We have an operator lined up that runs about forty warehouses and wraps loads wherever they happen to stand. It wants a self-propelled stretch wrapper: a battery machine that one person walks up to a pallet, starts, and leaves to drive round the load winding film on. It owns the machines, has its own fitters and pays for every repair, so they need ordinary spares, hand tools and no specialist with a laptop. Plan on 300 a year, at a build cost of about €5,000.

Loads go down to 800 x 600 mm and up to 2.0 m high, and the film must start within 80 mm of the floor. Rolls are 500 mm wide on a 76 mm core, up to 260 mm across and 22 kg. Film pull must be adjustable up to 200 N. Running along a side, it may lean on the load with 150 N at most. I want 45 m/min, in a lane 1.4 m wide beside the load. Parked, it must fit 2.0 x 1.45 m and stay under 2.7 m high and 450 kg. It gets moved by crane, or by forklift with blades up to 120 x 40 mm. Floors are level, dry and indoors, so IP20 will do. Use 24 V and at most 550 W of motors, with two hours of wrapping per charge and an overnight recharge from 230 V. If it meets somebody, it must stop before anything solid reaches them, with the stop circuit to PL d of ISO 13849-1.

On our side we can weld, machine, cast, fold, forge, coat and assemble, and we have regular suppliers for moulded and formed plastics, rubber, springs, extrusions, gears, electronics and cut sheet. Use whatever suits.

## Design

**What the work asks for**

The machine pulls film at up to 200 N, nearly 2 m up, while it drives round a load it has never seen. That sets three load cases: the film tries to tip the machine, it twists whatever holds the roll, and the machine must stop from full speed against a person. Repairs and the €5,000 aim favour few motors and standard parts.

**Following the load without a steering motor**

Powered steering with distance sensors would need a drive, software and calibration. Instead, a 300 mm feeler wheel rides on an arm fixed to the steering bracket, and a spring turns the bracket toward the load. Along a face it runs straight; past a corner it swings in.

The lock is 35° inward. With a 590 mm wheelbase, the turning centre lies 590/tan 35° = 843 mm to the side, and the feeler's near side then runs on a circle of about 304 mm radius. An 800 x 600 load is 300 mm from centre to its long face, so the feeler practically stays on it. The corners of a 650 x 400 load, 382 mm out, still reach it.

The spring gives 670 N on a lever of about 65 mm with the wheels straight. The feeler sits 325 mm ahead of the kingpin, so it presses with 43/0.325 ≈ 130 N. If it is let go at full outward lock, the spring returns 54 J, which a 40 x 40 polyurethane buffer takes.

At full lock the outer drive wheel covers about twice the inner one's path. One transaxle with a differential handles that, with one motor and one controller instead of two.

**Stopping before the operator's legs**

A 2,200 rpm motor through 32:1 on 250 mm wheels gives 54 m/min. The two wheels share 44 N m, or 350 N of thrust, against 200 N of film and roughly 80 N of rolling drag.

A 4 mm polycarbonate hoop runs 318 mm ahead of the tiller. Pushed, it turns two levers that force safety switches open. The stop takes 40 mm to switch, 0.9 m/s x 80 ms = 72 mm until the brake is in, and 155 mm under the brake's 4 x 32/0.125 ≈ 1,020 N: 267 mm in all. At 65 m/min it would be about 350 mm, more than this hoop gives.

**Keeping the nose down**

The film trails behind, so it pulls the mast back about the drive axle: 200 N x 1.95 m = 390 N m. Moving the front wheels forward would not help, because the axle is the pivot. Weight ahead of it does. The batteries stand just behind the kingpin, one on each side, and a 150 mm thick steel counterweight fills the nose. With a full roll I estimate 390 kg, centred 180 mm ahead of the axle, which holds with about 0.7 kN m.

**A mast that the film twists**

The 2.7 m limit allows a fixed mast, so there are no telescoping sections to wear. It is a folded 3 mm channel, 200 x 155, open at the back for the trolley. An open channel is weak in torsion: its constant is about 5,000 mm⁴. A 2 mm angle welded into one front corner makes a closed box of about 340,000 mm⁴. Under 120 N m the top should twist by about half a degree. The box also keeps cables off the chain.

**Lifting the roll**

A screw this long costs more and collects dust; an 08B-1 chain is a stock spare. A 100:1 worm gearmotor gives 28 N m on a 34.6 mm pitch radius, so 810 N at 86 mm/s. Trolley, carriage and roll weigh about 55 kg, or 540 N. Eight acetal rollers with 6001 bearings guide them, and eccentrics take out the side play.

The film's lower edge travels from 49 to 1,700 mm. At the bottom only 11 mm is left under the carriage, so its lowest face is a foam safety pad. The lift runs on about 7 mm after a trip; the pad gives 8.

**Pulling film by friction**

A powered pre-stretch head saves film but adds a motor, gears and a control loop. I use a rubber-covered roller with a band brake on a 110 mm cast-iron drum. The knob compresses a spring by at most 16 mm at 13.5 N/mm, then a sleeve lands solid, so the band never sees more than 216 N. With a friction coefficient of 0.35 over half a turn, that is 144 N at 55 mm radius, or about 225 N of film at the 35 mm roller, plus 30 N from the reel's drag. Two idlers wrap the film round the roller, with 28 mm between rollers for a hand.

**Sheet, bar and covers at 300 a year**

Most of the structure is S235, laser-cut, folded, welded and powder coated, which needs no tooling. Slots and clearance holes come with the cut, and threads are tapped afterwards. Round parts are turned. Injection tools for a cover this big would not pay back, so shell and hood are 4 mm ABS, vacuum formed over one tool each and routed; that asks for draft and generous radii. Bearings, wheels, gas springs, chain, switches and controllers are bought.

**Power and leads**

Two 12 V 100 Ah blocks feed 350 W of travel and 180 W of lift. At about 28 A with both at rated load, that is 3.6 hours nominally. A safety relay drops two contactors in series, which cuts both motors and lets their brakes fall in. The steering's cables pass through the hollow kingpin; the carriage's hangs in a drag chain inside the mast.

**Building and mending**

The chassis is welded and coated first, then takes the drive, steering and feeler. Mast and carriage are built on the bench and bolted on; covers, tiller and hoop come last. With the cap and drive sprocket off, the trolley lifts out of the standing mast. Each battery slides back and lifts out under the hood. Leads end in coded plugs, except those on terminal posts.

**Check against the brief**

- Load height: met, film reaches 2,200 mm. Film start: met, 49 mm. The limit switches respond about 10 mm before either end, which still meets both.
- Smallest load: the turning circle suits its long face by calculation; clearance to the shell at its corners is tight and not shown: they stand 500 mm out, and on that circle the shell runs at 843 - 341 = 502 mm, its screw heads at 499. The path with the feeler pushed out by each corner has to be worked out before release, then tested; if they touch, the arm must grow.
- Rolls: met for 500 x 260 mm and 22 kg, though the cable conduit passes a full roll closely, and the carriage's plug by only about 4 mm. That is too little for an uneven roll, so the socket must move away from the reel.
- Film pull: about 225 N from the brake by calculation; to be tested with the real lining.
- Lean on the load: 130 N running straight, and less after a corner, where the bracket still points away from the new side and the feeler has more lead. Started too far out, it would settle onto a side with the steering still turned inward: at 10° that is about 190 N, and past about 25° the side couldn't push the feeler back at all, since it stands 325 mm ahead of the kingpin but 712 mm out. So the logic board, which reads the steering's angle, must start a wrap only with the steering straight or turned outward; that bar isn't in the model yet, and is to be tested. Still missed when the machine stands askew, its nose toward the load: at 5°, with the wheels straight, it is 43/(0.324 - 0.062) ≈ 164 N until the feeler has steered it parallel. The anchor's nut eases the spring; how far it can go and still steer has to be tried.
- Speed: met, 54 m/min.
- Lane: 1,223 mm along a side; corners to be tested.
- Parked size: about 1,760 x 1,281 x 2,391 mm with a full roll and the tiller up, which fits. The feeler's bumper, named below, brings the width to about 1,434 of 1,450 mm, to be checked once it is drawn.
- Mass: my budget was 325 kg and the parts add up to about 370. Inside 450, to be weighed. The M16 eye is rated for 500 kg inclined, which is how the machine hangs.
- Fork blades: met from the left, slots 140 x 44 mm. The parked feeler arm bars the front slot from the right, and stops a blade from the left about 0.8 m in.
- 24 V and 550 W: met, 530 W. IP20: to be tested.
- Two hours per charge: to be tested. Recharge: 100 Ah at 12 A is over 8 hours; overnight, to be tested.
- Stopping: 267 mm of 318 behind the hoop by calculation, to be tested. Missed at the feeler, which reaches out beside the hoop and has no switch of its own. It needs a bumper ahead of wheel and arm, wired into the stop circuit; the depth has to be worked out from the stopping distance and the arm's swing. It costs parked width, since the steering parks at its inward lock: 267 mm of depth adds 267 x sin 35° = 153 mm, where 169 mm is left. Missed at the rear too: backed by hand, at 20 m/min, it has nothing behind the carriage that senses a person. It needs a bumper there, unless the buyer, still to be asked, lets the held travel switch count. PL d: the relay is rated for it; the whole circuit is to be validated.
- Repairs with hand tools: to be tested with the fitters.
- Build cost: not costed. Passive steering, the friction brake, cut sheet and formed covers serve it.

A weak spot I accept: the tiller must be lowered before the hood opens.

Two I don't accept. The steering sensor runs out of range about 10° outward, so lap counting has a gap there; the crank's cam must run on and fall more gently, so that the sensor's 6 mm cover all 75° of steering, and the counterweight's bay must widen to clear the longer cam. And there is no fall arrester; the lift relies on a chain with over thirty times its load. The trolley needs a catch that grips the mast when it drops faster than the lift runs, tested with a full roll. Its place, its tripping speed and its grip have to be worked out.

The model that follows has neither this catch nor the feeler's bumper yet. I hold back its release until both are in and the points left open above are settled.

design.py (build123d, millimetres) builds the pieces and their assembly, and ends with product, the parts list, where each made piece names the folder of its shop programs. Its other words: bodies: what moves as one, the first standing still; joins: how the copies of a body hold; joints: a tree, each at 0 in the pose drawn; stops: copies that meet at the end of a range; loops: pins that close a linkage; couples: gears, screws, belts and cables; followers: pushed along until they touch; rolls: how it runs on the floor; springs: their two ends; cables: drawn only; order: each copy with the way it comes from, and how far; show: about six seconds of the product at work; along: threaded on before the wire is fixed; yearly: how many are made in a year; spec: the ratings, loads, sizes and flows of such a product; drives: what moves each axis; tools: tool points with their payload. Part 1 of 5:

FILE: design.py
"""Self-propelled pallet stretch wrapper with a fixed mast and a mechanical film brake.

x runs to the rear, y to the machine's right (the load's side), z up from the floor.
"""

import functools
import math

from build123d import *


def sin(angle):
    return math.sin(math.radians(angle))


def cos(angle):
    return math.cos(math.radians(angle))


def tan(angle):
    return math.tan(math.radians(angle))


SIDES = (-1, 1)  # left, right

# ---- Sizes: shell, hood and panel --------------------------------------------------------------
# the dome is round in plan: height, front end, rear end
DOME = [(100, -519, 503), (200, -515, 499), (300, -509, 494), (400, -496, 487), (500, -466, 474), (595, -410, 453), (680, -334, 425),
        (740, -256, 395), (779, -180, 354), (800, -102, 294), (811, -20, 216), (815, 58, 138)]
FLANK_Y, FLANK_Z, FLANK_DRAFT = 341, 279, 1.5  # the flat sides, at the row of screws
FLANK_KNEE, FLANK_R, CORNER_R = 340, 2600, 60  # above the knee the sides lean in
SHELL_T, HOOD_T, HOOD_GAP = 4, 4, 3
SKIRT_Z, NOSE_Z, SILL_Z = 150, 214, 258  # lower edge: behind the wheels, at the front, over the fork slots
SILL_FROM, ARCH_TO, ARCH_R = -306, 372, 85
SHELL_SCREW_X, SHELL_SCREW_PITCH = -9, 162
SHELL_SCREWS = [(k - 1.5) * SHELL_SCREW_PITCH for k in range(4)]
MAST_GAP, MAST_SLOT_Z, MAST_SLOT_R, MAST_SLOT_TILT = 4, 787, 9, 88  # the shell's slot round the mast
HOOD_TILT = 45  # the hood is formed and trimmed along a line that leans to the left
# its outline square to that line: x, distance up the slope, corner radius
HOOD_OUTLINE = [(-296, 55, 125), (270, 55, 75), (276, 650, 60), (-150, 650, 330), (-362, 528, 55)]
HOOD_LAP = 22
PANEL_X, PANEL_FOOT, PANEL_SLOPE = 57, (-310, 635), 41
PANEL_W, PANEL_H, PANEL_T, PANEL_MARGIN = 302, 238, 2, 6
BROW_R, CHEEK_LEAN, BLEND_R = 800, 12, 14  # the panel's seat rolls off to the front, and ends at a cheek
LOCK_X, LOCK_UP, LOCK_D = 8, 83, 19
RECESS_FOOT, RECESS_LEAN, RECESS_W, RECESS_H = (-344, 423), 13, 128, 150
GRIP_R, GRIP_DEPTH, GRIP_DROP = 76, 24, 9  # finger scoop
NOTCH_R, NOTCH_RISE, DENT_FLOOR_R, DENT_RIM_R = 80, 42, 3, 10
POCKET_W, POCKET_DEPTH, POCKET_UP, POCKET_SLOPE, POCKET_RIM_R, TONGUE_W, TONGUE_RISE = 106, 42, 25, 33, 8, 100, 78  # the shell's pocket behind the scoop
PANEL_SCREWS = [(s * 134, PANEL_H / 2 + t * 92) for s in SIDES for t in SIDES]
KEYPAD_AT, KEYPAD_W, KEYPAD_H = [(s * 97, 116) for s in SIDES], 64, 140
KEY_STRIP_AT, KEY_STRIP_W, KEY_STRIP_H = (-28, 129), 30, 100
DISPLAYS = [(20, 156, 28, 20), (18, 113, 40, 22)]  # centre, width, height
STOP_AT, START_AT, BUTTON_HOLE = (20, 50), (-28, 50), 22.5  # 22 mm buttons, IEC 60947-5-1
BOARD_AT, BOARD_W, BOARD_H, BOARD_R, BOARD_T, STANDOFF = (0, 138), 190, 108, 3, 1.6, 12
BOARD_HOLES = [(u, t * 46) for u in (-88, -14, 88) for t in SIDES]
# the logic board's plugs: loom and start button underneath, the three keypads on top
LOOM_PLUG, START_PLUG, KEY_PLUGS = (52, 44), (-28, -46), [(-80, -4), (80, -4), (-28, 16)]
TAIL_SLOTS = [(-80, 116), (80, 116), (-28, 170)]  # for the keypads' flat cables
WINDOW_W, WINDOW_H, CARRIER_T = 200, 178, 5
HINGE_Y, HINGE_Z, HOOD_OPENS = 170, 752, 65
HINGE_X, HINGE_DEPTH, HINGE_T, HINGE_SPAN, HINGE_LEG = (-45, 159), 62, 6, (655, 770), (116, 515)  # the hinge's bracket
HINGE_SCREWS = [(70, 674), (131, 674), (131, 545)]
HOOD_ARM_T, HOOD_ARM_HUB, HOOD_ARM_GAP = 6, 16, 3
HOOD_ARM_ELBOW, HOOD_STRUT_EYE, HOOD_STRUT_FOOT = (84, 622), (130, 699), (168, 535)

# ---- Sizes: chassis ----------------------------------------------------------------------------
DECK_Z, DECK_T, HALF_W = 250, 10, 336
DECK_TOP = DECK_Z + DECK_T
DECK_CENTRE, DECK_R, WHEEL_BAY_X, WHEEL_BAY_Y = -8, 485, 146, 250
FORK_X, FORK_W, FORK_H, FORK_T, FORK_R = (-231, 66), 140, 44, 3, 6  # for blades 40 thick; the front wheels swing under the front pocket
FORK_Z = DECK_Z - FORK_H - FORK_T
GUARD_T, GUARD_Z, GUARD_REAR, GUARD_NOTCH = 6, 18, 112, (-267, 142)
ARM_GAP_Z, ARM_GAP_X, ARM_GAP_Y = 150, 0, 150  # where the feeler arm swings into the chassis
TUB_T, TUB_REAR = 3, 104
TUB_FRONT = FORK_X[0] + FORK_W / 2 + FORK_T
RAIL_T, RAIL_L, RAIL_FOOT, RAIL_H = 5, 536, 30, 34
RIB_T, RIB_Y, RIB_X, RIB_H = 6, 155, (45, 440), 70  # carry the mast's moment over the axle
AXLE_X, WHEEL_D, WHEEL_W, WHEEL_Y, RIM_D = 238, 250, 70, 258, 204
AXLE_Z = WHEEL_D / 2
HUB_Y, HUB_L, SHAFT_D = 262, 51, 25
PAD_Y, PAD_Z, PAD_T, PAD_BOLT = 185, 153, 12, 34
SADDLE_W, SADDLE_L, SADDLE_T = 136, 50, 6
MOTOR_AT = (365, 150)
# 12 V 100 Ah blocks either side of the kingpin. Each slides back, and lifts out through the hood; the right one crosses over the steering spring
BATTERY, BATTERY_X, BATTERY_Y, TRAY_T, TRAY_H, TRAY_PLAY = (172, 330, 220), -182, 178, 3, 20, 1.5
BATTERY_FRONT, BATTERY_REAR = BATTERY_X - BATTERY[1] / 2 - TRAY_PLAY, BATTERY_X + BATTERY[1] / 2 + TRAY_PLAY
BATTERY_STOP_W, BATTERY_STOP_L, BATTERY_STOP_H, BATTERY_STOP_PITCH = 40, 70, 20, 45
# with a full roll at the top, batteries and counterweight hold the nose down with 680 N m, against 390 from the film; it stands on a slope of 14 degrees
WEIGHT_CENTRE, WEIGHT_R, WEIGHT_W, WEIGHT_T, WEIGHT_BAY = 4, 478, 590, 150, (-416, -64, 86)  # the bay clears the steering crank
WEIGHT_BOLTS = [(-400, s * 170) for s in SIDES]
TIE_RODS = [(BATTERY_X, s * 282) for s in SIDES]
BATTERY_TOP, STRAP_T = DECK_TOP + TRAY_T + BATTERY[2], 6
RACK_X, RACK_Y, RACK_DEPTH, RACK_TOP, RACK_T = (45, 310), 204, 40, 690, 4  # carries the drives and the hood
# x and z of the units on the rack, and the main switch's place on the deck, just inside the hood's sill
TERMINALS_AT, TRACTION_AT, LIFT_DRIVE_AT, CONTACTORS_AT, RELAY_AT = (178, 365), (139, 445), (263, 445), [(220, 560), (275, 560)], (243, 648)
MAIN_SWITCH_AT = (AXLE_X, -212)
CHARGER_AT, EARTH_AT = (165, -75), (30, -30)
DECK_GROMMETS, TUB_GROMMETS = [(288, 128), (-40, -45)], [(s * 170, 50) for s in SIDES]
GROMMET_HOLE = 28

# ---- Sizes: electrical units --------------------------------------------------------
# width, height, depth, terminals (P a post under a rubber boot, s and m a keyed signal or motor socket), cooling fins, screws
TERMINALS, RELAY = (182, 30, 32, "s" * 12, 0, [(s * 98, 0) for s in SIDES]), (84, 64, 45, "s" * 7, 0, [(s * 48, 0) for s in SIDES])
TRACTION, LIFT_DRIVE = (132, 90, 48, "PPPsm", 9, [(s * 75, 0) for s in SIDES]), (76, 66, 38, "Psm", 6, [(0, s * 42) for s in SIDES])
CONTACTOR, MAIN_SWITCH = (52, 54, 46, "PsP", 0, [(0, s * 36) for s in SIDES]), (72, 54, 44, "PPP", 0, [(s * 45, 0) for s in SIDES])
CHARGER = (130, 180, 76, "PPsP", 8, [(s * 55, t * 100) for s in SIDES for t in SIDES])
LEDGE, TERMINAL_D, TERMINAL_L, PLUG_W, PLUG_H, PLUG_L = 22, 8, 10, {"s": 10, "m": 18}, 12, 18
RACK_UNITS = [(TERMINALS, TERMINALS_AT), (RELAY, RELAY_AT), (TRACTION, TRACTION_AT), (LIFT_DRIVE, LIFT_DRIVE_AT), *[(CONTACTOR, at) for at in CONTACTORS_AT]]
RACK_SCREWS = [(x + u, z + v) for unit, (x, z) in RACK_UNITS for u, v in unit[5]]
DECK_SCREWS = [(CHARGER_AT[0] + v, CHARGER_AT[1] - u) for u, v in CHARGER[5]] + [(MAIN_SWITCH_AT[0] + u, MAIN_SWITCH_AT[1]) for u, _ in MAIN_SWITCH[5]]

# ---- Sizes: bumper -----------------------------------------------------------------------------
BAND_T, BAND_H, BAND_Z, BAND_CENTRE, BAND_FLARE, BAND_TAIL = 4, 104, 83, -558, 6, 16
PIVOT_X, PIVOT_Y = -288, 311
POST_W, POST_IN, POST_OUT, POST_H = 20, 10, 20, 113
BAND_R = (PIVOT_X - BAND_CENTRE) * sin(BAND_FLARE) + PIVOT_Y * cos(BAND_FLARE) + POST_OUT  # inside
CLAMP_T, CLAMP_SCREWS = 3, (-39, -10, 10, 39)
BRACKET_T, BRACKET_H, BRACKET_X, BRACKET_IN = 4, 122, (-304, -264, -184), (292, 232)
BRACKET_SCREWS = [(-251, 38), (-217, 38)]
STAY_SCREW, STAY_FOOT_X, STAY_FOOT_W, STAY_HEAD = (-285, 178), (-276, -246), 30, 26
# along and across the band from its hinge; a push on the hoop swings the lever inward, onto the switch's plunger
LEVER_L, LEVER_EDGE, LEVER_T, LEVER_R, HEEL_R, BUMPER_SWINGS = 96, -22, 10, 3, 8, 5
SWITCH_AT, SWITCH_BODY, SWITCH_SCREWS, PLUNGER_OUT, PLUNGER_TRAVEL = 48, (30, 62), [(s * 10, -20) for s in SIDES], 9, 6  # EN 50047; it opens after 2
BUMPER_STOP_AT, BUMPER_STOP_W, PRELOAD_SCREW_L = 81, 30, 10
BUMPER_STOP_FACE = (LEVER_EDGE + LEVER_R) * cos(BUMPER_SWINGS) - (LEVER_L - LEVER_R) * sin(BUMPER_SWINGS) - LEVER_R
BUMPER_SPRING = (8, 0.8, LEVER_EDGE - BUMPER_STOP_FACE + BUMPER_STOP_W - PRELOAD_SCREW_L)  # outside, wire, fitted length; 0.6 N m against 0.2 from the hoop's sway

# ---- Sizes: steering, tiller and feeler (about the kingpin, wheels straight ahead) --------------
KINGPIN_X, STEER, STEER_OUT = -352, 35, 40
FRONT_D, FRONT_W, FRONT_Y, FRONT_HUB, FRONT_RIM = 200, 50, 115, 58, 140
CHEEK_T, CHEEK_Y, CHEEK_X, CHEEK_Z = 6, 25, (-173, 64), (80, 197)
CROWN_T, CROWN_W, NOSE_PLATE_Z = 10, 74, 130
CROWN_TAIL, CROWN_TAIL_R = 28, 15  # it ends ahead of the fork pocket
CROWN_TOP = CHEEK_Z[1] + CROWN_T
KING_BEARING, KING_Z = (30, 62, 16), (244, 326)  # 6206
KING_FLANGE_D, KING_FLANGE_T, KING_BODY_D, KING_SPIGOT_D = 120, 12, 78, 74
KING_BOLTS = [(s * 35, t * 35) for s in SIDES for t in SIDES]
KING_COLLAR_D, KING_SPACER, KING_NECK, KING_FLATS, KING_BORE, KING_TOP = 38, 3, 28, 21, 12, 369
CRANK_Z, CRANK_T, CRANK_R, CRANK_W, CRANK_ANGLE = KING_Z[1] + KING_SPACER, 10, 65, 30, 48
CRANK_PIN = (KINGPIN_X + CRANK_R * cos(CRANK_ANGLE), CRANK_R * sin(CRANK_ANGLE))
SPRING_Z, SPRING_D, SPRING_WIRE, SPRING_L, HOOK_D = 362, 42, 6, 405, 14  # 130 N on the feeler with the wheels straight
SPRING_FROM = CRANK_PIN[0] - (HOOK_D + SPRING_WIRE) / 2  # the hook lies ahead of the pin
SPRING_TO, SPRING_Y = SPRING_FROM + SPRING_L, CRANK_PIN[1]
ANCHOR_X, ANCHOR_T, ANCHOR_W = 110, 10, 50
STOP_R, STOP_D, STOP_L, SLEEVE_D, SLEEVE_L = 120, 20, 35, 36, 30
STOP_LEAD = 2 * math.degrees(math.asin((SLEEVE_D + STOP_D) / 4 / STOP_R))
STOP_POST = (KINGPIN_X - STOP_R * cos(STEER_OUT + STOP_LEAD), -STOP_R * sin(STEER_OUT + STOP_LEAD))
STEER_BUFFER, BUFFER_LUG_W, BUFFER_LUG_T, BUFFER_LUG_H = (40, 40), 56, 10, 40  # takes the spring's 54 J if the feeler is let go at full lock
# the crank's cam falls 0.09 a degree before an analogue sensor, which so reads the steering's angle: radius at each end, and at the sensor
CAM_FROM, CAM_TO, CAM_R, SENSOR_ANGLE, SENSOR_BRACKET_R, SENSOR_FACE_R = 32, -28, (75, 69.5), 22, 98, 76
TILLER_PIVOT, TILLER_EYE, STRUT_FOOT, TILLER_DROPS = (-191, 96), (-199, 56), (48, 52), 60
TILLER_CENTRE, TILLER_R, TILLER_FROM, TILLER_TO = (393, 335), 630, -20.5, 58
TILLER_W, TILLER_H, TILLER_WALL, TILLER_NECK = 40, 25, 2, 36
LUG_T, LUG_TOP, PIN_D, PIN_PLAY = 4, (-206, 146), 10, 1
TILLER_STOP_T, TILLER_STOP_AT = 10, (26, 42)  # along the lugs' rear edge
TILLER_STRUT_L, TILLER_STRUT_STROKE = 250, 90
# the tube meets its buffer square on, at this angle of its curve; let go, it brings 5 J and presses the buffer in by 3 degrees at most
TILLER_BUFFER, TILLER_BUFFER_ANGLE = (25, 20), -15
TILLER_SENSOR_Z, TILLER_SENSOR_OUT = 152, 16  # 5 short of the tube, which would need 6 degrees to reach it; the gas spring ends at 4.3
HEAD_L, HEAD_W, HEAD_H, HEAD_R, HEAD_WALL, HEAD_DROP, HEAD_END_T = 102, 70, 60, 8, 2, 15.5, 3
ROCKER_UP, ROCKER_HOLE = 8, (22, 30)
LOOP_D, LOOP_WALL, LOOP_R, LOOP_Y, LOOP_FROM, LOOP_DIP = 22, 1.5, 85, 68, (-50, 2), 4.7
ARM_W, ARM_WALL, ARM_R = 40, 3, 5
ARM_Z, ARM_ROOT, ARM_ELBOW, ARM_ANGLE = 177, -146, (-58, 330), 55
ARM_TAIL, ARM_LOW, ARM_SLOPE, ARM_BEND_R, ARM_RAMP, ARM_REACH, ARM_TIP = 50, 150, 30, 120, 108, 466, 28
ARM_RISE = 2 * ARM_BEND_R * (1 - cos(ARM_SLOPE)) + ARM_RAMP * sin(ARM_SLOPE)
ARM_HIGH = ARM_REACH + ARM_TIP - ARM_LOW - 2 * ARM_BEND_R * sin(ARM_SLOPE) - ARM_RAMP * cos(ARM_SLOPE)
ROD_D, ROD_SLIDES, ROD_Z, BOSS_D, BOSS_L = 25, 24.8, (96, 430), 24, 12
FEELER_D, FEELER_W, FEELER_Z, FEELER_HUB, COLLAR_L = 300, 88, 175, 74, 16

# ---- Sizes: mast and lift ----------------------------------------------------------------------
MAST_X, MAST_DEPTH, MAST_W, MAST_T, MAST_LIP, MAST_TOP = 350, 155, 200, 3, 30, 2322
MAST_REAR, MAST_IN = MAST_X + MAST_DEPTH, MAST_X + MAST_T
FOOT_T, FOOT_X, FOOT_W = 10, (302, 450), 294
FOOT_BOLTS = [(x, s * y) for x, y in ((324, 60), (372, 125), (428, 125)) for s in SIDES]
CAP_T, CAP_DROP, CAP_INSET = 5, 24, 8
EYE_X, EYE_THREAD, EYE_SHANK, EYE_BORE, EYE_OUTSIDE = 370, 16, 27, 35, 63  # DIN 580 M16: 700 kg along its axis, 500 inclined
HEAD_BRACKET_X, HEAD_BRACKET_W, HEAD_BRACKET_H, HEAD_BRACKET_T = 388, 178, 72, 8
CAP_LUG, CAP_SCREWS = (16, 30), [(s * 79, MAST_TOP - 18) for s in SIDES]
ROLLER_D, ROLLER_W, ROLLER_PLAY, ROLLER_GAP, THROW = 40, 16, 0.2, 4, 1.5  # the side rollers are set to the mast by eccentrics of this throw
TRACK_W, TRACK_T, TRACK_GAP = 25, 5, 42  # welded against a gauge bar that lies on the mast's lip
TRACK_X, ROLLER_Y = MAST_REAR - MAST_T - TRACK_GAP - TRACK_T, MAST_W / 2 - MAST_T - ROLLER_PLAY - ROLLER_D / 2
STRIP_W, STRIP_T, STRIP_LIP, TAB_W, TAB_H, TAB_T, TAB_SCREW = 117, 2, 16, 80, 36, 5, 25  # closes the slot in the mast's back
PITCH, TEETH, CHAIN_W, CHAIN_H, TOOTH_W, TOOTH_ROOT, TOOTH_TIP = 12.7, 17, 17, 11.8, 7.2, 4.3, 2.4  # ISO 606 08B-1
PITCH_R = PITCH / 2 / sin(180 / TEETH)
CHAIN_X, CHAIN_PLAY, LINKS, DRIVE_Z = 395, 0.5, 320, 2245
IDLER_Z, IDLER_W, IDLER_SPACER_D, JACK_X, JACK_Z, JACK_T = DRIVE_Z - (LINKS - TEETH) / 2 * PITCH, 18, 30, 329, 358, 8
IDLER_PLATE_T, IDLER_PLATE_W, IDLER_PLATE_TOP = 8, 60, 400
GEARBOX_SCREWS = [(s * 26.5, DRIVE_Z + t * 26.5) for s in SIDES for t in SIDES]  # size 040 worm box, PCD 75
COVER_T, COVER_FRONT, COVER_KNEE, COVER_FACE_W, COVER_TOP, COVER_CHIN, COVER_FOOT = 1.5, 266, 311, 134, 2312, 1918, 1828
COVER_SCREWS, LID_SCREWS = [(s * 82, 1848) for s in SIDES], [(335, s * 50) for s in SIDES]
CHIN_SLOPE = math.degrees(math.atan2(COVER_CHIN - COVER_FOOT, MAST_X - COVER_FRONT))
LAMP_Z, LAMP_D = 1780, 56
# an angle closes the right front corner to a box, which takes the film's twist (120 N m: 0.6 degrees at the top), and keeps the cables off the chain
STIFFENER_X, STIFFENER_Y, STIFFENER_T, STIFFENER_TOP, LAMP_GROMMET_X = 410, 50, 2, 2240, 378
MAST_GROMMETS = [(74, 420), (74, 1915), (-52, 292)]
BUFFER_D, BUFFER_L = 25, 20

# ---- Sizes: trolley and film carriage (heights from the film's lower edge) ----------------------
FILM_Z, FILM_LOWEST, FILM_HIGHEST, FILM_W, FILM_D, CORE_D = 960, 49, 1700, 500, 220, 76  # 3 inch core
TROLLEY_X, TROLLEY_T, TROLLEY_Y, TROLLEY_REAR, ROLLER_Z = 444, 8, 60, 534, (256, 468)
TROLLEY_Z = (DECK_TOP + BUFFER_L - FILM_LOWEST, 495, MAST_TOP - BUFFER_L - FILM_HIGHEST)  # foot, shoulder and top
# the carriage's overhang presses the lower rollers on the tracks and the upper ones on the lips
ROLLERS_AT = [(TRACK_X + TRACK_T + ROLLER_PLAY + ROLLER_D / 2, ROLLER_Z[0]), (MAST_REAR - MAST_T - ROLLER_PLAY - ROLLER_D / 2, ROLLER_Z[1])]
DOG_Z, DOG_T, DOG_BACK, BLOCK_T, BLOCK_H = 390, 6, -13, 10, 50
CHAIN_SCREWS = [(-PITCH_R - CHAIN_H / 2 - CHAIN_PLAY - 8 / 2, DOG_Z + s * PITCH) for s in SIDES]  # two M8 stand behind the chain, and keep it on the dog
FLAG_X, FLAG_T, FLAG_H = 391, 15, 60
LIMIT_Y, LIMITS_Z = -66, (FILM_LOWEST + DOG_Z - 20, FILM_HIGHEST + DOG_Z + 20)
# the drag chain hangs behind the trolley: room along x, depth, bend radius, length, its fixed end, its end on the trolley
DRAG_X, DRAG_H, DRAG_R, DRAG_L, DRAG_FIXED, DRAG_MOVING, DRAG_END = (462, 486), 15, 45, 1080, 1330, 455, 36
DRAG_MIDDLE = sum(DRAG_X) / 2
DRAG_SCREWS = [[(y, top - drop) for drop in (8, DRAG_END - 8)] for y, top in ((DRAG_R, DRAG_FIXED), (-28, DRAG_MOVING))]
HANGER_T, HANGER_SHIM, HANGER_X, HANGER_Z = 4, 0.5, (508, 550), (235, 490)
HANGER_BOLTS = [(521, z) for z in (290, 435)]
COLUMN_T, COLUMN_REAR, CARRIAGE_Y, BASE_Z, BASE_T, TOP_Z, TOP_T = 3, 630, (-25, 155), -16, 8, 553, 5
BOX_X, BOX_H, BOX_T, TOP_LIP = (548, 808), 112, 1.5, 30
TOP_SCREWS, BOX_SCREWS = [(592, y) for y in (10, 120)], [(y, TOP_Z + 21) for y in (0, 130)]
REEL_AT, REEL_POST_D, REEL_POST_TOP, SEAT_D, CENTRER_D, REEL_TUBE = (712, -165), 24, 470, 104, 75, (30, 2)
BRAKE_AT, BRAKE_D, BRAKE_TUBE, BRAKE_Z = (698, 48), 70, (60, 2), (-1, 505)
HOUSING_D, HOUSING_LID, HOUSING_SCREW, BRAKE_BEARING = 64, 2.5, 24, (15, 32, 9)  # 6002
BEARING_FLOAT = 1.5  # each way, for the upper bearings: the brake roller's in its housing, the idlers' on their axles
IDLER_TUBE, IDLER_AXLE_D, IDLER_BEARING, IDLER_WAVE = (35, 1.5), 15, (12, 24, 6), 4  # 6901; the wave washer as fitted
IDLER_REACH, IDLER_ANGLES = 81, (-18, 28)  # 28 between any two rollers for the hand that threads the film, and 215 degrees of wrap
IDLERS_AT = [(BRAKE_AT[0] + IDLER_REACH * cos(a), BRAKE_AT[1] + IDLER_REACH * sin(a)) for a in IDLER_ANGLES]
DRUM_D, DRUM_Z, DRUM_W, DRUM_WALL, DRUM_HUB, DRUM_VENT = 110, 566, 45, 8, (32, 24), (20, 31)  # vents: diameter, radius
DRUM_PIN_Z, KNOB_Z = DRUM_Z + DRUM_W + DRUM_HUB[1] / 2, DRUM_Z + DRUM_W / 2
# band brake: the knob's spring pulls the tight end with 0 to 215 N, which gives the film 30 to 250 N
LINING_T, LINING_W, BRAKE_BAND_T, BAND_BLOCK, GUIDE_Y, GUIDE_H, WEAR_ROOM = 4, 30, 2, (20, 25), (126, 134), 48, 16
BAND_OUT = DRUM_D / 2 + LINING_T + BRAKE_BAND_T
BAND_END_Y = GUIDE_Y[0] - WEAR_ROOM
BAND_ENDS = [(BRAKE_AT[0] + s * (BAND_OUT + BAND_BLOCK[0] / 2), BAND_END_Y) for s in SIDES]
BRAKE_SPRING, KNOB_IN, KNOB_OUT, KNOB_STUD = (20, 2.5, 38), 9, 7, 80  # spring: outside, wire, fitted length
KNOB_STOP_D, KNOB_STOP_FLANGE, KNOB_STOP_L = 14, 2, GUIDE_Y[1] + BRAKE_SPRING[2] - KNOB_IN - BAND_END_Y
VENT, VENT_PITCH, VENT_Z = (6, 64), 14, 614  # in the box's right and rear walls
DRAG_DISC, REEL_SPRING = (100, 4), (32, 3, 26)  # the reel's drag, 30 N on the film
PAD_INSET, SAFETY_PAD_T, PAD_LEAD = 3, 14, (580, 60)  # the pad switches after 1.5 and gives 8 more, against 7 of run-on
SOCKET_AT, SOCKET_SCREWS, PHOTOCELL_AT = (606, 424), [(s * 15, s * 35) for s in SIDES], (595, 515)


# ---- Sketches and features that many pieces share -----------------------------------------------
CUT = Mode.SUBTRACT
ACROSS = {"x": Plane.YZ, "y": Plane.XZ, "z": Plane.XY}  # the sketch plane square to each axis
X, Y, Z = Vector(1, 0, 0), Vector(0, 1, 0), Vector(0, 0, 1)
ALONG = {"x": X, "y": Y, "z": Z}


def outline(*corners):
    """A face through corners (u, v) or (u, v, radius)."""
    ends = []
    for before, corner, after in zip(corners[-1:] + corners, corners, corners[1:] + corners[:1]):
        at = Vector(corner[:2])
        a, b = ((Vector(p[:2]) - at).normalized() for p in (before, after))
        if len(corner) > 2 and corner[2]:
            half, radius = a.get_angle(b) / 2, corner[2]
            ends.append((at + a * (radius / tan(half)), at + (a + b).normalized() * (radius / sin(half) - radius), at + b * (radius / tan(half))))
        else:
            ends.append((at,))
    arcs = [Edge.make_three_point_arc(*e) for e in ends if len(e) == 3]
    lines = [Edge.make_line(a[-1], b[0]) for a, b in zip(ends, ends[1:] + ends[:1]) if (a[-1] - b[0]).length > 1e-6]
    face = Face(Wire(arcs + lines))
    return face if face.normal_at().Z > 0 else -face


def inset(corners, by):
    """The corners of an open line moved to its left, with mitres."""
    points = [Vector(c[:2]) for c in corners]
    lefts = [Z.cross(b - a).normalized() for a, b in zip(points, points[1:])]
    return [tuple(p + (a + b) * (by / (1 + a.dot(b))))[:2] for p, a, b in zip(points, lefts[:1] + lefts, lefts + lefts[-1:])]


def bent(corners, thick, radius):
    """The section of bent sheet: its outside runs anticlockwise through the corners; radius is the inside one."""
    bends = [0, *[1] * (len(corners) - 2), 0]
    outside = [(*c, b * (radius + thick)) for c, b in zip(corners, bends)]
    inside = [(*c, b * radius) for c, b in zip(inset(corners, thick), bends)]
    return outline(*outside, *inside[::-1])


def rectangle(us, vs, radius=0):
    return outline((us[0], vs[0], radius), (us[1], vs[0], radius), (us[1], vs[1], radius), (us[0], vs[1], radius))


def about(middle, width):
    return middle - width / 2, middle + width / 2


def prism(axis, face, span, mode=Mode.ADD):
    """Extrudes a face along an axis, over a span. Its (u, v) are the other two coordinates in the order x, y, z."""
    extrude((ACROSS[axis].location * face).translate(ALONG[axis] * span[0]), span[1] - span[0], dir=ALONG[axis], mode=mode)


def block(xs, ys, zs, mode=Mode.ADD):
    prism("z", rectangle(xs, ys), zs, mode)


def rounds(axis, centres, d, span, mode=Mode.ADD):
    """Cylinders along an axis."""
    middle = ALONG[axis] * (sum(span) / 2)
    with Locations(*[Plane(ACROSS[axis].from_local_coords(c) + middle, z_dir=ALONG[axis]) for c in centres]):
        Cylinder(d / 2, abs(span[1] - span[0]), mode=mode)


def holes(axis, centres, d, span=(-3000, 3000)):
    rounds(axis, centres, d, span, CUT)


def blind_holes(places, d, depth, tap=None):
    """Drilled holes with their point, into the faces that the places look out of. With tap: threaded to d over that length."""
    core = TAP_DRILL[d] if tap else d
    mouth = [(d / 2, 0), (d / 2, -tap), (core / 2, -tap)] if tap else [(d / 2, 0)]
    hole = Solid.revolve(Plane.XZ.location * outline((0, 0), *mouth, (core / 2, -depth), (0, -depth - core / 2 / tan(59))), 360, Axis.Z)
    add([place * hole for place in places], mode=CUT)


def turned(*profile, mode=Mode.ADD):
    """Revolves a half section about z: (diameter, z) or (diameter, z, radius)."""
    revolve(Plane.XZ.location * outline(*[(p[0] / 2, *p[1:]) for p in profile]), Axis.Z, mode=mode)


def facing(at, way, x_way=None):
    """The place at a point whose z looks the given way."""
    return Plane(origin=at, x_dir=x_way, z_dir=way).location


TAP_DRILL = {3: 2.5, 4: 3.3, 5: 4.2, 6: 5, 8: 6.8, 10: 8.5, 12: 10.2}
CLEAR = {3: 3.4, 4: 4.5, 5: 5.5, 6: 6.6, 8: 9, 10: 11, 12: 13.5, 16: 17.5}
CHAMFER, PRESS, RUN, CUT_PLAY = 0.5, 0.04, 0.05, 0.3  # lead-in, interference, running clearance, play in laser-cut holes
ORIGIN, SENSOR_L = [(0, 0)], {12: 52, 18: 62}


# ---- Standard parts -----------------------------------------------------------------------------
HEX = {3: (5.5, 2, 2.4), 5: (8, 3.5, 4.7), 6: (10, 4, 5.2), 8: (13, 5.3, 6.8), 10: (16, 6.4, 8.4), 12: (18, 7.5, 10.8), 16: (24, 10, 14.8), 20: (30, 12.5, 18)}
SOCKET = {3: (5.5, 2.5), 4: (7, 3), 5: (8.5, 4), 6: (10, 5), 8: (13, 6), 10: (16, 8)}
WELD_NUT = {6: (11, 5, 8, 0.6), 10: (17, 8, 12.5, 1), 12: (19, 10, 14.8, 1.2), 16: (24, 13, 18.8, 1.4)}  # flats, height, pilot hole, pilot's height
PILOT = {d: sizes[2] for d, sizes in WELD_NUT.items()}
COUNTERSUNK = {5: (11.2, 3), 6: (13.44, 4), 10: (22.4, 6)}
BUTTON = {3: (5.7, 1.65, 2), 4: (7.6, 2.2, 2.5), 5: (9.5, 2.75, 3), 6: (10.5, 3.3, 4), 8: (14, 4.4, 5)}


def hexagon(flats, span, mode=Mode.ADD):
    prism("z", outline(*[(flats / 2 / cos(30) * cos(60 * k), flats / 2 / cos(30) * sin(60 * k)) for k in range(6)]), span, mode)


def shank(d, length):
    tip = min(0.12 * d, 0.6)
    return (0, -length), (d - 2 * tip, -length), (d, tip - length), (d, 0)


def make_cap_screw(d, length):
    """ISO 4762."""
    head, key = SOCKET[d]
    with BuildPart() as part:
        turned(*shank(d, length), (head, 0), (head, 0.9 * d), (0.9 * head, d), (0, d))
        hexagon(key, (0.45 * d, d), CUT)
    return part.part


def make_button_screw(d, length):
    """ISO 7380."""
    head, high, key = BUTTON[d]
    with BuildPart() as part:
        turned(*shank(d, length), (head, 0), (head, 0.15 * high), (0.75 * head, high, 0.45 * d), (0, high))
        hexagon(key, (0.4 * high, high), CUT)
    return part.part


def make_countersunk_screw(d, length):
    """ISO 10642; the origin is the middle of the head's face."""
    head, key = COUNTERSUNK[d]
    with BuildPart() as part:
        turned(*shank(d, length)[:-1], (d, (d - head) / 2), (head, 0), (0, 0))
        hexagon(key, (-0.38 * d, 0), CUT)
    return part.part


def make_bolt(d, length):
    """ISO 4017."""
    with BuildPart() as part:
        turned(*shank(d, length), (0, 0))
        hexagon(HEX[d][0], (0, HEX[d][1]))
    return part.part


def make_rod(d, length):
    """Threaded rod."""
    with BuildPart() as part:
        turned(*shank(d, length), (0, 0))
    return part.part


def make_set_screw(d, length):
    """ISO 4026."""
    with BuildPart() as part:
        turned(*shank(d, length), (0, 0))
        hexagon(d / 2, (-0.4 * length, 0), CUT)
    return part.part


def make_shoulder_screw(shoulder):
    """ISO 7379, 8 mm shoulder on M6; the origin is where the shoulder seats."""
    with BuildPart() as part:
        turned(*shank(6, 11), (8, 0), (8, shoulder), (13, shoulder), (13, shoulder + 5.5), (0, shoulder + 5.5))
        hexagon(4, (shoulder + 2, shoulder + 5.5), CUT)
    return part.part


def make_eye_bolt(length):
    """DIN 444 LB, M10, threaded up to the eye; the origin is the middle of the eye."""
    with BuildPart() as part:
        turned(*shank(10, length), (0, 0))
        rounds("x", ORIGIN, 20, about(0, 12))
        holes("x", ORIGIN, 10)
    return part.part


def make_nut(d, flats=None, high=None, insert=0):
    """ISO 4032, a thin nut to its own sizes, or with a nylon insert ISO 7040."""
    flats, high = flats or HEX[d][0], high or HEX[d][2]
    with BuildPart() as part:
        hexagon(flats, (0, high))
        if insert:
            turned((0, high), (0.94 * flats, high), (0.8 * flats, high + insert), (0, high + insert))
        holes("z", ORIGIN, d)
    return part.part


def make_weld_nut(d):
    """DIN 929."""
    flats, high, hole, pilot = WELD_NUT[d]
    with BuildPart() as part:
        hexagon(flats, (0, high))
        rounds("z", ORIGIN, hole - 0.1, (-pilot, 0))
        holes("z", ORIGIN, d)
    return part.part


def make_ring(bore, outside, high):
    """A washer, a bearing's ring, a pin (no bore), or a coil spring as fitted."""
    with BuildPart() as part:
        turned((bore, 0), (outside, 0), (outside, high), (bore, high))
    return part.part


def make_bearing_ring(size, outer):
    bore, outside, wide = size
    race = bore + 0.32 * (outside - bore)
    return make_ring(race, outside, wide) if outer else make_ring(bore, race, wide)


def make_e_clip():
    """DIN 6799, for an 8 mm groove."""
    with BuildPart() as part:
        turned((8, 0), (16, 0), (16, 1), (8, 1))
        block((0, 10), about(0, 6.5), (0, 1), CUT)
    return part.part


def make_key(wide, high, length):
    """DIN 6885 A, along z, standing on y = 0."""
    with BuildPart() as part:
        prism("y", rectangle(about(0, wide), about(0, length), wide / 2), (0, high))
    return part.part


def make_buffer(d, length, thread=6):
    """Rubber buffer with a stud."""
    with BuildPart() as part:
        turned(*shank(thread, 8), (d, 0), (d, length, 0.5), (0, length))
    return part.part


def make_grommet(sheet):
    with BuildPart() as part:
        turned((22, -2.5), (34, -2.5, 1), (34, 0), (GROMMET_HOLE, 0), (GROMMET_HOLE, sheet), (30.5, sheet), (27, sheet + 3), (22, sheet + 3))
    return part.part


def make_sensor(d=12):
    """A threaded barrel; the sensing face is at z = 0 and looks up."""
    tail = -SENSOR_L[d]
    with BuildPart() as part:
        turned((0, tail), (7, tail), (9, tail + 6), (d, tail + 6), (d, -0.5), (d - 1, 0), (0, 0))
    return part.part


def make_coil(spring):
    outside, wire, fitted = spring
    return make_ring(outside - 2 * wire, outside, fitted)


def make_strut_tube(length, stroke, eye_d, eye_w):
    """A gas spring's pressure tube, along z from its eye; length: between the eyes when it is shut."""
    with BuildPart() as part:
        rounds("x", ORIGIN, eye_d + 8, about(0, eye_w))
        turned((0, 0), (8, 0), (8, 16), (18, 16, 3), (18, length - 16, 2), (0, length - 16))
        holes("x", ORIGIN, eye_d + 0.1)
        turned((0, length - 36 - stroke), (14, length - 36 - stroke), (14, length - 26), (8.1, length - 26), (8.1, length), (0, length), mode=CUT)
    return part.part


def make_strut_rod(stroke, eye_d, eye_w):
    """Its rod and piston, along z from the other eye."""
    with BuildPart() as part:
        rounds("x", ORIGIN, eye_d + 8, about(0, eye_w))
        turned((0, 0), (8, 0), (8, 26 + stroke), (13.9, 26 + stroke), (13.9, 36 + stroke), (0, 36 + stroke))
        holes("x", ORIGIN, eye_d + 0.1)
    return part.part


def make_sleeve(bore, outside, length):
    """A turned spacer."""
    with BuildPart() as part:
        turned((bore, 0), (outside, 0), (outside, length), (bore, length))
        chamfer(part.edges().filter_by(GeomType.CIRCLE).group_by(SortBy.RADIUS)[-1], CHAMFER)
    return part.part


def make_tube(d, wall, length):
    with BuildPart() as part:
        with BuildSketch():
            Circle(d / 2)
            Circle(d / 2 - wall, mode=CUT)
        extrude(amount=length)
    return part.part


def box_section(wide, high, wall, radius):
    return Face(rectangle(about(0, wide), about(0, high), radius).outer_wire(),
                [rectangle(about(0, wide - 2 * wall), about(0, high - 2 * wall), radius - wall).outer_wire()])


# ---- Shell, hood and control panel --------------------------------------------------------------
HOOD_PLANE = Plane(origin=(0, 0, 0), x_dir=X, z_dir=(0, -sin(HOOD_TILT), cos(HOOD_TILT)))
PANEL_PLANE = Plane(origin=(PANEL_X, *PANEL_FOOT), x_dir=X, z_dir=(0, -sin(PANEL_SLOPE), cos(PANEL_SLOPE))).offset(-PANEL_T)  # the panel's underside
RECESS_PLANE = Plane(origin=(LOCK_X, *RECESS_FOOT), x_dir=X, z_dir=(0, -cos(RECESS_LEAN), sin(RECESS_LEAN)))
SLOT_PLANE = Plane(origin=(MAST_X - MAST_GAP, 0, MAST_SLOT_Z), x_dir=Y, z_dir=(sin(MAST_SLOT_TILT), 0, cos(MAST_SLOT_TILT)))


def flank(side, grow=0):
    """The plane of a flat side of the shell, with its origin in the middle of the row of screws."""
    return Plane(origin=(SHELL_SCREW_X, side * FLANK_Y, FLANK_Z), x_dir=(-side, 0, 0), z_dir=(0, side * cos(FLANK_DRAFT), sin(FLANK_DRAFT))).offset(grow)


@functools.cache
def skin(grow):
    """The solid body that shell and hood are cut from, grown by so much all round."""
    with BuildPart() as body:
        for k, (z, *ends) in enumerate(DOME):
            below, above = DOME[max(k - 1, 0)], DOME[min(k + 1, len(DOME) - 1)]
            front, rear = (Vector(x, 0, z) + Vector(way * (above[0] - below[0]), 0, way * (below[i] - above[i])).normalized() * grow
                           for x, i, way in zip(ends, (1, 2), (-1, 1)))
            with BuildSketch(Plane(origin=(front + rear) / 2, x_dir=rear - front, z_dir=(rear - front).cross(Y))):
                Circle((rear - front).length / 2)
        loft()
        side = flank(1, grow)
        knee, foot = (side.origin + side.y_dir * (z - FLANK_Z) for z in (FLANK_KNEE, 0))
        with BuildSketch(Plane.YZ):
            with BuildLine():
                Polyline((0, foot.Z), (foot.Y, foot.Z), (knee.Y, knee.Z))
                lean = JernArc((knee.Y, knee.Z), (side.y_dir.Y, side.y_dir.Z), FLANK_R + grow, 13)
                Line(lean @ 1, (0, (lean @ 1).Y))
                mirror(about=Plane.YZ)
            make_face()
        extrude(amount=600, both=True, mode=Mode.INTERSECT)
        corners = [e for e in body.edges().filter_by(GeomType.BSPLINE) if abs(e.center().Y) > FLANK_Y / 2 and e.bounding_box().size.Z > 20]
        fillet(corners, CORNER_R + grow)
    return body.part


def dent(plane, us, vs, radius, depth, grow, slope=45):
    """The room of a dent with sloping walls over a rounded floor, for a skin that is grown by so much."""
    wider = depth / tan(slope) - grow * tan(slope / 2)
    with BuildPart(mode=Mode.PRIVATE) as room:
        extrude(rectangle((us[0] - wider, us[1] + wider), (vs[0] - wider, vs[1] + wider), radius + wider), depth, taper=90 - slope)
        fillet(room.faces().sort_by(Axis.Z)[-1].edges(), DENT_FLOOR_R - grow)
        mirror(about=Plane.XY, mode=Mode.REPLACE)
    return plane.offset(grow + depth).location * room.solid()


def rims(body, dents):
    """The sharp edges that dents have left in a body."""
    edges = [e for e in body.edges() if min(room.shell().distance_to(e @ 0.5) for room in dents) < 1e-3]
    normals = [[f.normal_at(e @ 0.5) for f in body.faces() if e in f.edges()] for e in edges]
    return [e for e, n in zip(edges, normals) if n[0].get_angle(n[-1]) > 3]


@functools.cache
def shell_body(grow):
    """The shell as a solid: its outer face, or with grow = -SHELL_T its inner one."""
    with BuildPart() as body:
        add(skin(grow))
        pocket = dent(RECESS_PLANE.offset(-POCKET_DEPTH), about(0, POCKET_W), (POCKET_UP, 420), 14, POCKET_DEPTH + 28, grow, POCKET_SLOPE)
        add(pocket, mode=CUT)
        fillet(rims(body, [pocket]), POCKET_RIM_R + grow)
    return body.part


@functools.cache
def hood_body(grow):
    """The hood as a solid: its outer face, or with grow = -HOOD_T its inner one."""
    left, right = -PANEL_W / 2 - PANEL_MARGIN, PANEL_W / 2 + PANEL_MARGIN - grow * tan(45 - CHEEK_LEAN / 2)
    cheek = right + (200 - grow) * tan(CHEEK_LEAN), 200
    with BuildPart() as body:
        add(skin(HOOD_GAP + HOOD_T + grow))
        with BuildSketch(Plane(PANEL_PLANE.origin, x_dir=X, z_dir=-PANEL_PLANE.y_dir)):  # the panel's seat
            with BuildLine():
                brow = JernArc((left, grow), (-1, 0), BROW_R + grow, 19)
                Polyline(brow @ 1, ((brow @ 1).X, 200), cheek)
                FilletPolyline(cheek, (right, grow), (left, grow), radius=PANEL_MARGIN - grow)
            make_face()
        seat = extrude(amount=600, both=True, mode=CUT)
        on_seat = [e for e in body.edges() if seat.shell().distance_to(e @ 0.4) < 1e-3]
        fillet([e for e in on_seat if abs((e % 0.5).dot(PANEL_PLANE.y_dir)) < 0.9999], BLEND_R + grow)
        recess = dent(RECESS_PLANE, about(0, RECESS_W), (-RECESS_H, RECESS_H), RECESS_W / 2, 40, grow)
        add(recess, mode=CUT)
        floor = 2 * (GRIP_R - GRIP_DEPTH)
        scoop = dent(RECESS_PLANE.offset(-GRIP_DEPTH), about(0, floor), about(-GRIP_DROP, floor), floor / 2, GRIP_DEPTH + 6, grow)
        add(scoop, mode=CUT)
        fillet(rims(body, [recess, scoop]), DENT_RIM_R + grow)
    return body.part


def hood_trim():
    """The hood's outline, with the notch for the fingers."""
    with BuildSketch() as trim:
        add(outline(*HOOD_OUTLINE))
        with Locations((LOCK_X, HOOD_OUTLINE[0][1] + NOTCH_RISE - NOTCH_R)):
            Circle(NOTCH_R, mode=CUT)
    return trim.face()


def shell_opening():
    """The opening under the hood; a tongue stays behind the finger scoop, and the lock catches under it."""
    closed = inset([HOOD_OUTLINE[-1], *HOOD_OUTLINE, HOOD_OUTLINE[0]], HOOD_LAP)[1:-1]
    corners = [(*c, old[2] - HOOD_LAP) for c, old in zip(closed, HOOD_OUTLINE)]
    (left, right), sill, tip = about(LOCK_X, TONGUE_W), corners[0][1], HOOD_OUTLINE[0][1] + TONGUE_RISE
    return outline(corners[0], (left, sill, 12), (left, tip, 12), (right, tip, 12), (right, sill, 12), *corners[1:])


def mast_slot():
    """Its front edge is bowed, so that it meets the dome at an even distance from the mast."""
    half = MAST_W / 2 + MAST_GAP
    return outline((-half, -670), (half, -670), (half, -14, MAST_SLOT_R), (0, 5, 440), (-half, -14, MAST_SLOT_R))


def sill():
    """What is cut from each flank, over the fork slots and the drive wheel."""
    return outline((SILL_FROM, SKIRT_Z - 25), (ARCH_TO, SKIRT_Z - 25), (ARCH_TO, SILL_Z, ARCH_R), (SILL_FROM, SILL_Z, 9))  # R9


def make_shell():
    with BuildPart() as part:
        add(shell_body(0))
        add(shell_body(-SHELL_T), mode=CUT)
        prism("y", outline((-600, 0), (600, 0), (600, SKIRT_Z), (0, SKIRT_Z), (0, NOSE_Z), (-600, NOSE_Z)), (-400, 400), CUT)
        prism("y", sill(), (-400, 400), CUT)
        extrude(HOOD_PLANE.offset(330).location * shell_opening(), 600, mode=CUT)
        extrude(SLOT_PLANE.offset(-60).location * mast_slot(), 240, mode=CUT)
        for side in SIDES:
            with Locations(*[flank(side).location * Pos(x, 0) for x in SHELL_SCREWS]):
                Cylinder(6 / 2, 4 * SHELL_T, mode=CUT)
    return part.part


def panel_window():
    return rectangle(about(0, WINDOW_W), about(PANEL_H / 2 - 2, WINDOW_H), 10)


HOOD_LYING = HOOD_PLANE.location.inverse()


def make_hood():
    """Lying as it is formed."""
    with BuildPart() as part:
        add(HOOD_LYING * hood_body(0))
        add(HOOD_LYING * hood_body(-HOOD_T), mode=CUT)
        prism("z", hood_trim(), (330, 930), Mode.INTERSECT)
        extrude(HOOD_LYING * PANEL_PLANE.location * panel_window(), 10, both=True, mode=CUT)
        with Locations(*[HOOD_LYING * PANEL_PLANE.location * Pos(*at) for at in PANEL_SCREWS]):
            Cylinder(6 / 2, 4 * HOOD_T, mode=CUT)
        with Locations(HOOD_LYING * RECESS_PLANE.location * Pos(0, LOCK_UP)):
            Cylinder((LOCK_D + 0.5) / 2, 4 * HOOD_T, mode=CUT)
    return part.part


STANDOFFS = [(BOARD_AT[0] + u, BOARD_AT[1] + v) for u, v in BOARD_HOLES]

def make_panel():
    with BuildPart() as part:
        with BuildSketch():
            add(rectangle(about(0, PANEL_W), (0, PANEL_H), 3))
            for u, v, wide, high in DISPLAYS:
                with Locations((u, v)):
                    RectangleRounded(wide, high, 1, mode=CUT)
            with Locations(*TAIL_SLOTS):
                SlotOverall(22, 4, mode=CUT)
        extrude(amount=PANEL_T)
        holes("z", PANEL_SCREWS, CLEAR[5])
        holes("z", [STOP_AT, START_AT], BUTTON_HOLE)
        holes("z", STANDOFFS, 4.2)
    return part.part


def make_display_filter():
    with BuildPart() as part:
        prism("z", rectangle(about(DISPLAYS[1][0], 56), (DISPLAYS[1][1] - 20, DISPLAYS[0][1] + 20), 3), (-1, 0))
    return part.part


def make_logic_board():
    with BuildPart() as part:
        prism("z", rectangle(about(0, BOARD_W), about(0, BOARD_H), BOARD_R), (0, BOARD_T))
        holes("z", BOARD_HOLES, 3.2)
    return part.part


def make_keypad(wide, high, columns, rows):
    """A self-adhesive membrane keypad with embossed keys."""
    with BuildPart() as part:
        prism("z", rectangle(about(0, wide), about(0, high), 2), (0, 0.8))
        with BuildSketch(Plane.XY.offset(0.8)):
            with GridLocations(wide / columns, high / rows, columns, rows):
                RectangleRounded(wide / columns - 7, 21, 3)
        extrude(amount=0.8)
    return part.part


def make_button_body(bezel):
    """A 22 mm push button's housing with its contact block; the panel's face is at z = 0."""
    with BuildPart() as part:
        turned((0, -45), (19, -45), (19, -16), (22, -16), (22, 0), (29, 0), (29, bezel, 1.5), (0, bezel))
    return part.part


def make_mushroom():
    with BuildPart() as part:
        turned((0, 0), (20, 0), (20, 4), (40, 4, 1), (40, 13, 5), (20, 16, 20), (0, 16))
    return part.part


def make_start_cap():
    with BuildPart() as part:
        turned((0, 0), (23, 0), (23, 4, 1.5), (0, 4))
    return part.part


def make_panel_carrier():
    """Lies under the hood, and takes the panel's screws.."""
    with BuildPart() as part:
        prism("z", rectangle(about(0, PANEL_W - 10), (10, PANEL_H - 10), 8), (0, CARRIER_T))
        prism("z", panel_window(), (0, CARRIER_T), CUT)
        holes("z", PANEL_SCREWS, 5)
    return part.part


HINGE = Vector(HINGE_Y, HINGE_Z)
SPOKE = (Vector(HOOD_ARM_ELBOW) - HINGE).normalized()  # the hood arm's lower edge runs this way
UNDER_SPOKE = Z.cross(SPOKE)
HOOD_REST = tuple(HINGE + SPOKE * 52 + UNDER_SPOKE * (HOOD_ARM_HUB + 10))[:2]


def make_hood_arm():
    """A gooseneck that dips under the shell's rim.."""
    low, high = (tuple(PANEL_PLANE.from_local_coords((0, v, -HOOD_T - CARRIER_T)))[1:] for v in (20, PANEL_H - 16))
    heel, knee, back, front = (tuple(HINGE + SPOKE * u + UNDER_SPOKE * s * HOOD_ARM_HUB)[:2] for u, s in ((155, 1), (123, -1), (-HOOD_ARM_HUB, 1), (-HOOD_ARM_HUB, -1)))
    with BuildPart() as part:
        prism("x", outline(low, (*high, 6), (35, 760, 20), (52, 705, 60), (*knee, 8), (*front, HOOD_ARM_HUB), (*back, HOOD_ARM_HUB), (*heel, 25),
                           (25, 688, 80), (10, 733, 15), (-128, 745, 30), (-270, 620, 4)), (0, HOOD_ARM_T))
        holes("x", [(HINGE_Y, HINGE_Z)], 8 + CUT_PLAY)
        holes("x", [HOOD_STRUT_EYE], 6)
    return part.part


def make_hinge_bracket():
    """Takes the hood's arms, buffers and gas spring on the bench, and is then screwed to the rack.."""
    (front, rear), (low, top), (leg, foot), edge = HINGE_X, HINGE_SPAN, HINGE_LEG, RACK_Y - HINGE_DEPTH
    with BuildPart() as part:
        prism("z", bent([(rear, edge), (rear, RACK_Y), (front, RACK_Y), (front, edge)], HINGE_T, 8), (foot, top))
        prism("y", rectangle((2 * front, leg), (0, low), 10), (edge, RACK_Y), CUT)
        holes("y", HINGE_SCREWS, CLEAR[6])
        holes("x", [(HINGE_Y, HINGE_Z), HOOD_REST, HOOD_STRUT_FOOT], 6)
    return part.part


LOCK_L, LOCK_SQUARE, LOCK_CAM_T = 47, 8, 3


def make_lock_barrel():
    with BuildPart() as part:
        turned((13, -LOCK_L), (LOCK_D, -LOCK_L), (LOCK_D, 0), (25, 0), (25, 2), (20, 5), (13, 5))
    return part.part


def make_lock_plug():
    with BuildPart() as part:
        turned((0, -LOCK_L - 0.2), (13, -LOCK_L - 0.2), (13, 5), (0, 5))
        block(about(0, LOCK_SQUARE), about(0, LOCK_SQUARE), (-LOCK_L - LOCK_CAM_T, -LOCK_L))
        holes("z", ORIGIN, 5, (-LOCK_L - LOCK_CAM_T, -LOCK_L + 9))
        block(about(0, 1.6), about(0, 8), (-5, 5), CUT)
    return part.part


def make_lock_cam():
    with BuildPart() as part:
        prism("z", rectangle(about(0, 20), (-35, 10), 10), (0, LOCK_CAM_T))
        prism("z", rectangle(about(0, LOCK_SQUARE + 0.2), about(0, LOCK_SQUARE + 0.2)), (0, LOCK_CAM_T), CUT)
    return part.part


# ---- Chassis, drive axle and electrics ----------------------------------------------------------
KING_HOLES = [(KINGPIN_X + x, y) for x, y in KING_BOLTS]
LIFT_BUFFER_AT = (TROLLEY_X + TROLLEY_T / 2, 0)
BATTERY_STOP_SCREWS = [(BATTERY_REAR + BATTERY_STOP_W / 2, s * BATTERY_Y + t * BATTERY_STOP_PITCH / 2) for s in SIDES for t in SIDES]


def make_deck():
    with BuildPart() as part:
        with BuildSketch() as plan:
            with Locations((DECK_CENTRE, 0)):
                Circle(DECK_R)
            add(outline((-600, -HALF_W), (WHEEL_BAY_X, -HALF_W), (WHEEL_BAY_X, -WHEEL_BAY_Y, 10), (600, -WHEEL_BAY_Y),
                        (600, WHEEL_BAY_Y), (WHEEL_BAY_X, WHEEL_BAY_Y, 10), (WHEEL_BAY_X, HALF_W), (-600, HALF_W)), mode=Mode.INTERSECT)
            fillet(plan.vertices().filter_by(lambda v: v.X < FORK_X[0] and abs(v.Y) > WHEEL_BAY_Y), 80)
            add(rectangle((MAST_X, MAST_REAR), about(0, MAST_W), 6))
        extrude(amount=DECK_T)
        holes("z", [(KINGPIN_X, 0)], KING_SPIGOT_D + CUT_PLAY)
        holes("z", KING_HOLES + TIE_RODS, 8)
        holes("z", [STOP_POST], 12 + CUT_PLAY)
        holes("z", WEIGHT_BOLTS, CLEAR[12])
        holes("z", FOOT_BOLTS, PILOT[12])
        holes("z", [*DECK_SCREWS, EARTH_AT], 5)
        holes("z", [LIFT_BUFFER_AT, *BATTERY_STOP_SCREWS], 6)
        holes("z", DECK_GROMMETS, GROMMET_HOLE)
    return part.part


def make_counterweight():
    """Fills the nose ahead of the batteries, and is their front stop.."""
    bay, left, right = WEIGHT_BAY
    with BuildPart() as part:
        with BuildSketch():
            with Locations((WEIGHT_CENTRE, 0)):
                Circle(WEIGHT_R)
            add(rectangle((-600, BATTERY_FRONT), about(0, WEIGHT_W)), mode=Mode.INTERSECT)
            add(outline((bay, left, 55), (0, left), (0, right), (bay, right, 25)), mode=CUT)
        extrude(amount=WEIGHT_T)
        blind_holes(on_level(WEIGHT_BOLTS, 0, -Z), 12, 32, tap=25)
    return part.part


def make_fork_channel():
    half = FORK_W / 2 + FORK_T
    with BuildPart() as part:
        prism("y", bent([(-half, FORK_H + FORK_T), (-half, 0), (half, 0), (half, FORK_H + FORK_T)], FORK_T, FORK_R), (-HALF_W, HALF_W))
    return part.part


def make_side_guard(side):
    half, corner, (notch_x, notch_z) = FORK_W / 2 + FORK_T, FORK_R + FORK_T - 1, GUARD_NOTCH
    if side < 0:
        top = [(FORK_X[1] - half, FORK_Z, corner), (FORK_X[1] - half, DECK_Z), (FORK_X[0] + half, DECK_Z), (FORK_X[0] + half, FORK_Z, corner), (FORK_X[0] - half, FORK_Z, 2),
               (FORK_X[0] - half, notch_z, 6), (notch_x, notch_z, 3)]
    else:  # open above for the feeler arm
        top = [(ARM_GAP_X, FORK_Z), (ARM_GAP_X, ARM_GAP_Z, 10), (notch_x, ARM_GAP_Z, 2)]
    with BuildPart() as part:
        prism("y", outline((notch_x, GUARD_Z, 2), (GUARD_REAR, GUARD_Z, 2), (GUARD_REAR, FORK_Z), *top), about(0, GUARD_T))
        holes("y", BRACKET_SCREWS + [STAY_SCREW] * (side < 0), CLEAR[6])
    return part.part


def make_tub():
    """Floor and cross walls between the side guards.."""
    inside = HALF_W - GUARD_T
    with BuildPart() as part:
        prism("y", bent([(TUB_FRONT, DECK_Z), (TUB_FRONT, GUARD_Z), (TUB_REAR, GUARD_Z), (TUB_REAR, FORK_Z)], TUB_T, TUB_T), (-inside, inside))
        prism("x", rectangle((ARM_GAP_Y, 2 * HALF_W), (ARM_GAP_Z, 2 * DECK_Z), 10), (TUB_FRONT, TUB_FRONT + TUB_T), CUT)
        holes("x", TUB_GROMMETS, GROMMET_HOLE, (TUB_FRONT, TUB_FRONT + TUB_T))
    return part.part


def make_shell_rail():
    """The angle that the shell is screwed to, drawn for the right side.."""
    face = flank(1, -SHELL_T)
    heel, top = (face.origin.Y - (z - face.origin.Z) * tan(FLANK_DRAFT) for z in (DECK_TOP, DECK_TOP + RAIL_H))
    with BuildPart() as part:
        prism("x", bent([(heel - RAIL_FOOT, DECK_TOP), (heel, DECK_TOP), (top, DECK_TOP + RAIL_H)], RAIL_T, RAIL_T), about(0, RAIL_L))
        with Locations(*[Pos(x - SHELL_SCREW_X, 0) * face.location for x in SHELL_SCREWS]):
            Cylinder(5 / 2, 3 * RAIL_T, mode=CUT)
    return part.part


def make_rib():
    (front, rear), top = RIB_X, DECK_TOP + RIB_H
    with BuildPart() as part:
        prism("y", outline((front, DECK_TOP), (rear, DECK_TOP), (rear, DECK_TOP + 25, 5), (rear - 80, top, 20), (front + 110, top, 20), (front, DECK_TOP + 25, 5)), about(0, RIB_T))
    return part.part


def make_saddle():
    """Hangs the transaxle under the deck.."""
    half, high = SADDLE_W / 2, DECK_Z - PAD_Z
    with BuildPart() as part:
        prism("y", bent([(-half, high), (-half, 0), (half, 0), (half, high)], SADDLE_T, 8), about(0, SADDLE_L))
        holes("z", [(s * PAD_BOLT, 0) for s in SIDES], PILOT[10])
    return part.part


def make_battery_tray():
    """Open at both ends.."""
    half = BATTERY[0] / 2 + TRAY_PLAY + TRAY_T
    with BuildPart() as part:
        prism("x", bent([(-half, TRAY_H), (-half, 0), (half, 0), (half, TRAY_H)], TRAY_T, TRAY_T), about(0, BATTERY[1] - 4))
    return part.part


def make_battery_stop():
    """Comes off to let the battery slide back.."""
    with BuildPart() as part:
        block((0, BATTERY_STOP_W), about(0, BATTERY_STOP_L), (0, BATTERY_STOP_H))
        holes("z", [(BATTERY_STOP_W / 2, s * BATTERY_STOP_PITCH / 2) for s in SIDES], CLEAR[6])
    return part.part


def make_battery_strap():
    """Lies across both batteries.."""
    with BuildPart() as part:
        prism("z", rectangle(about(BATTERY_X, 36), (TIE_RODS[0][1] - 13, TIE_RODS[1][1] + 13), 6), (0, STRAP_T))
        holes("z", TIE_RODS, CLEAR[8])
    return part.part
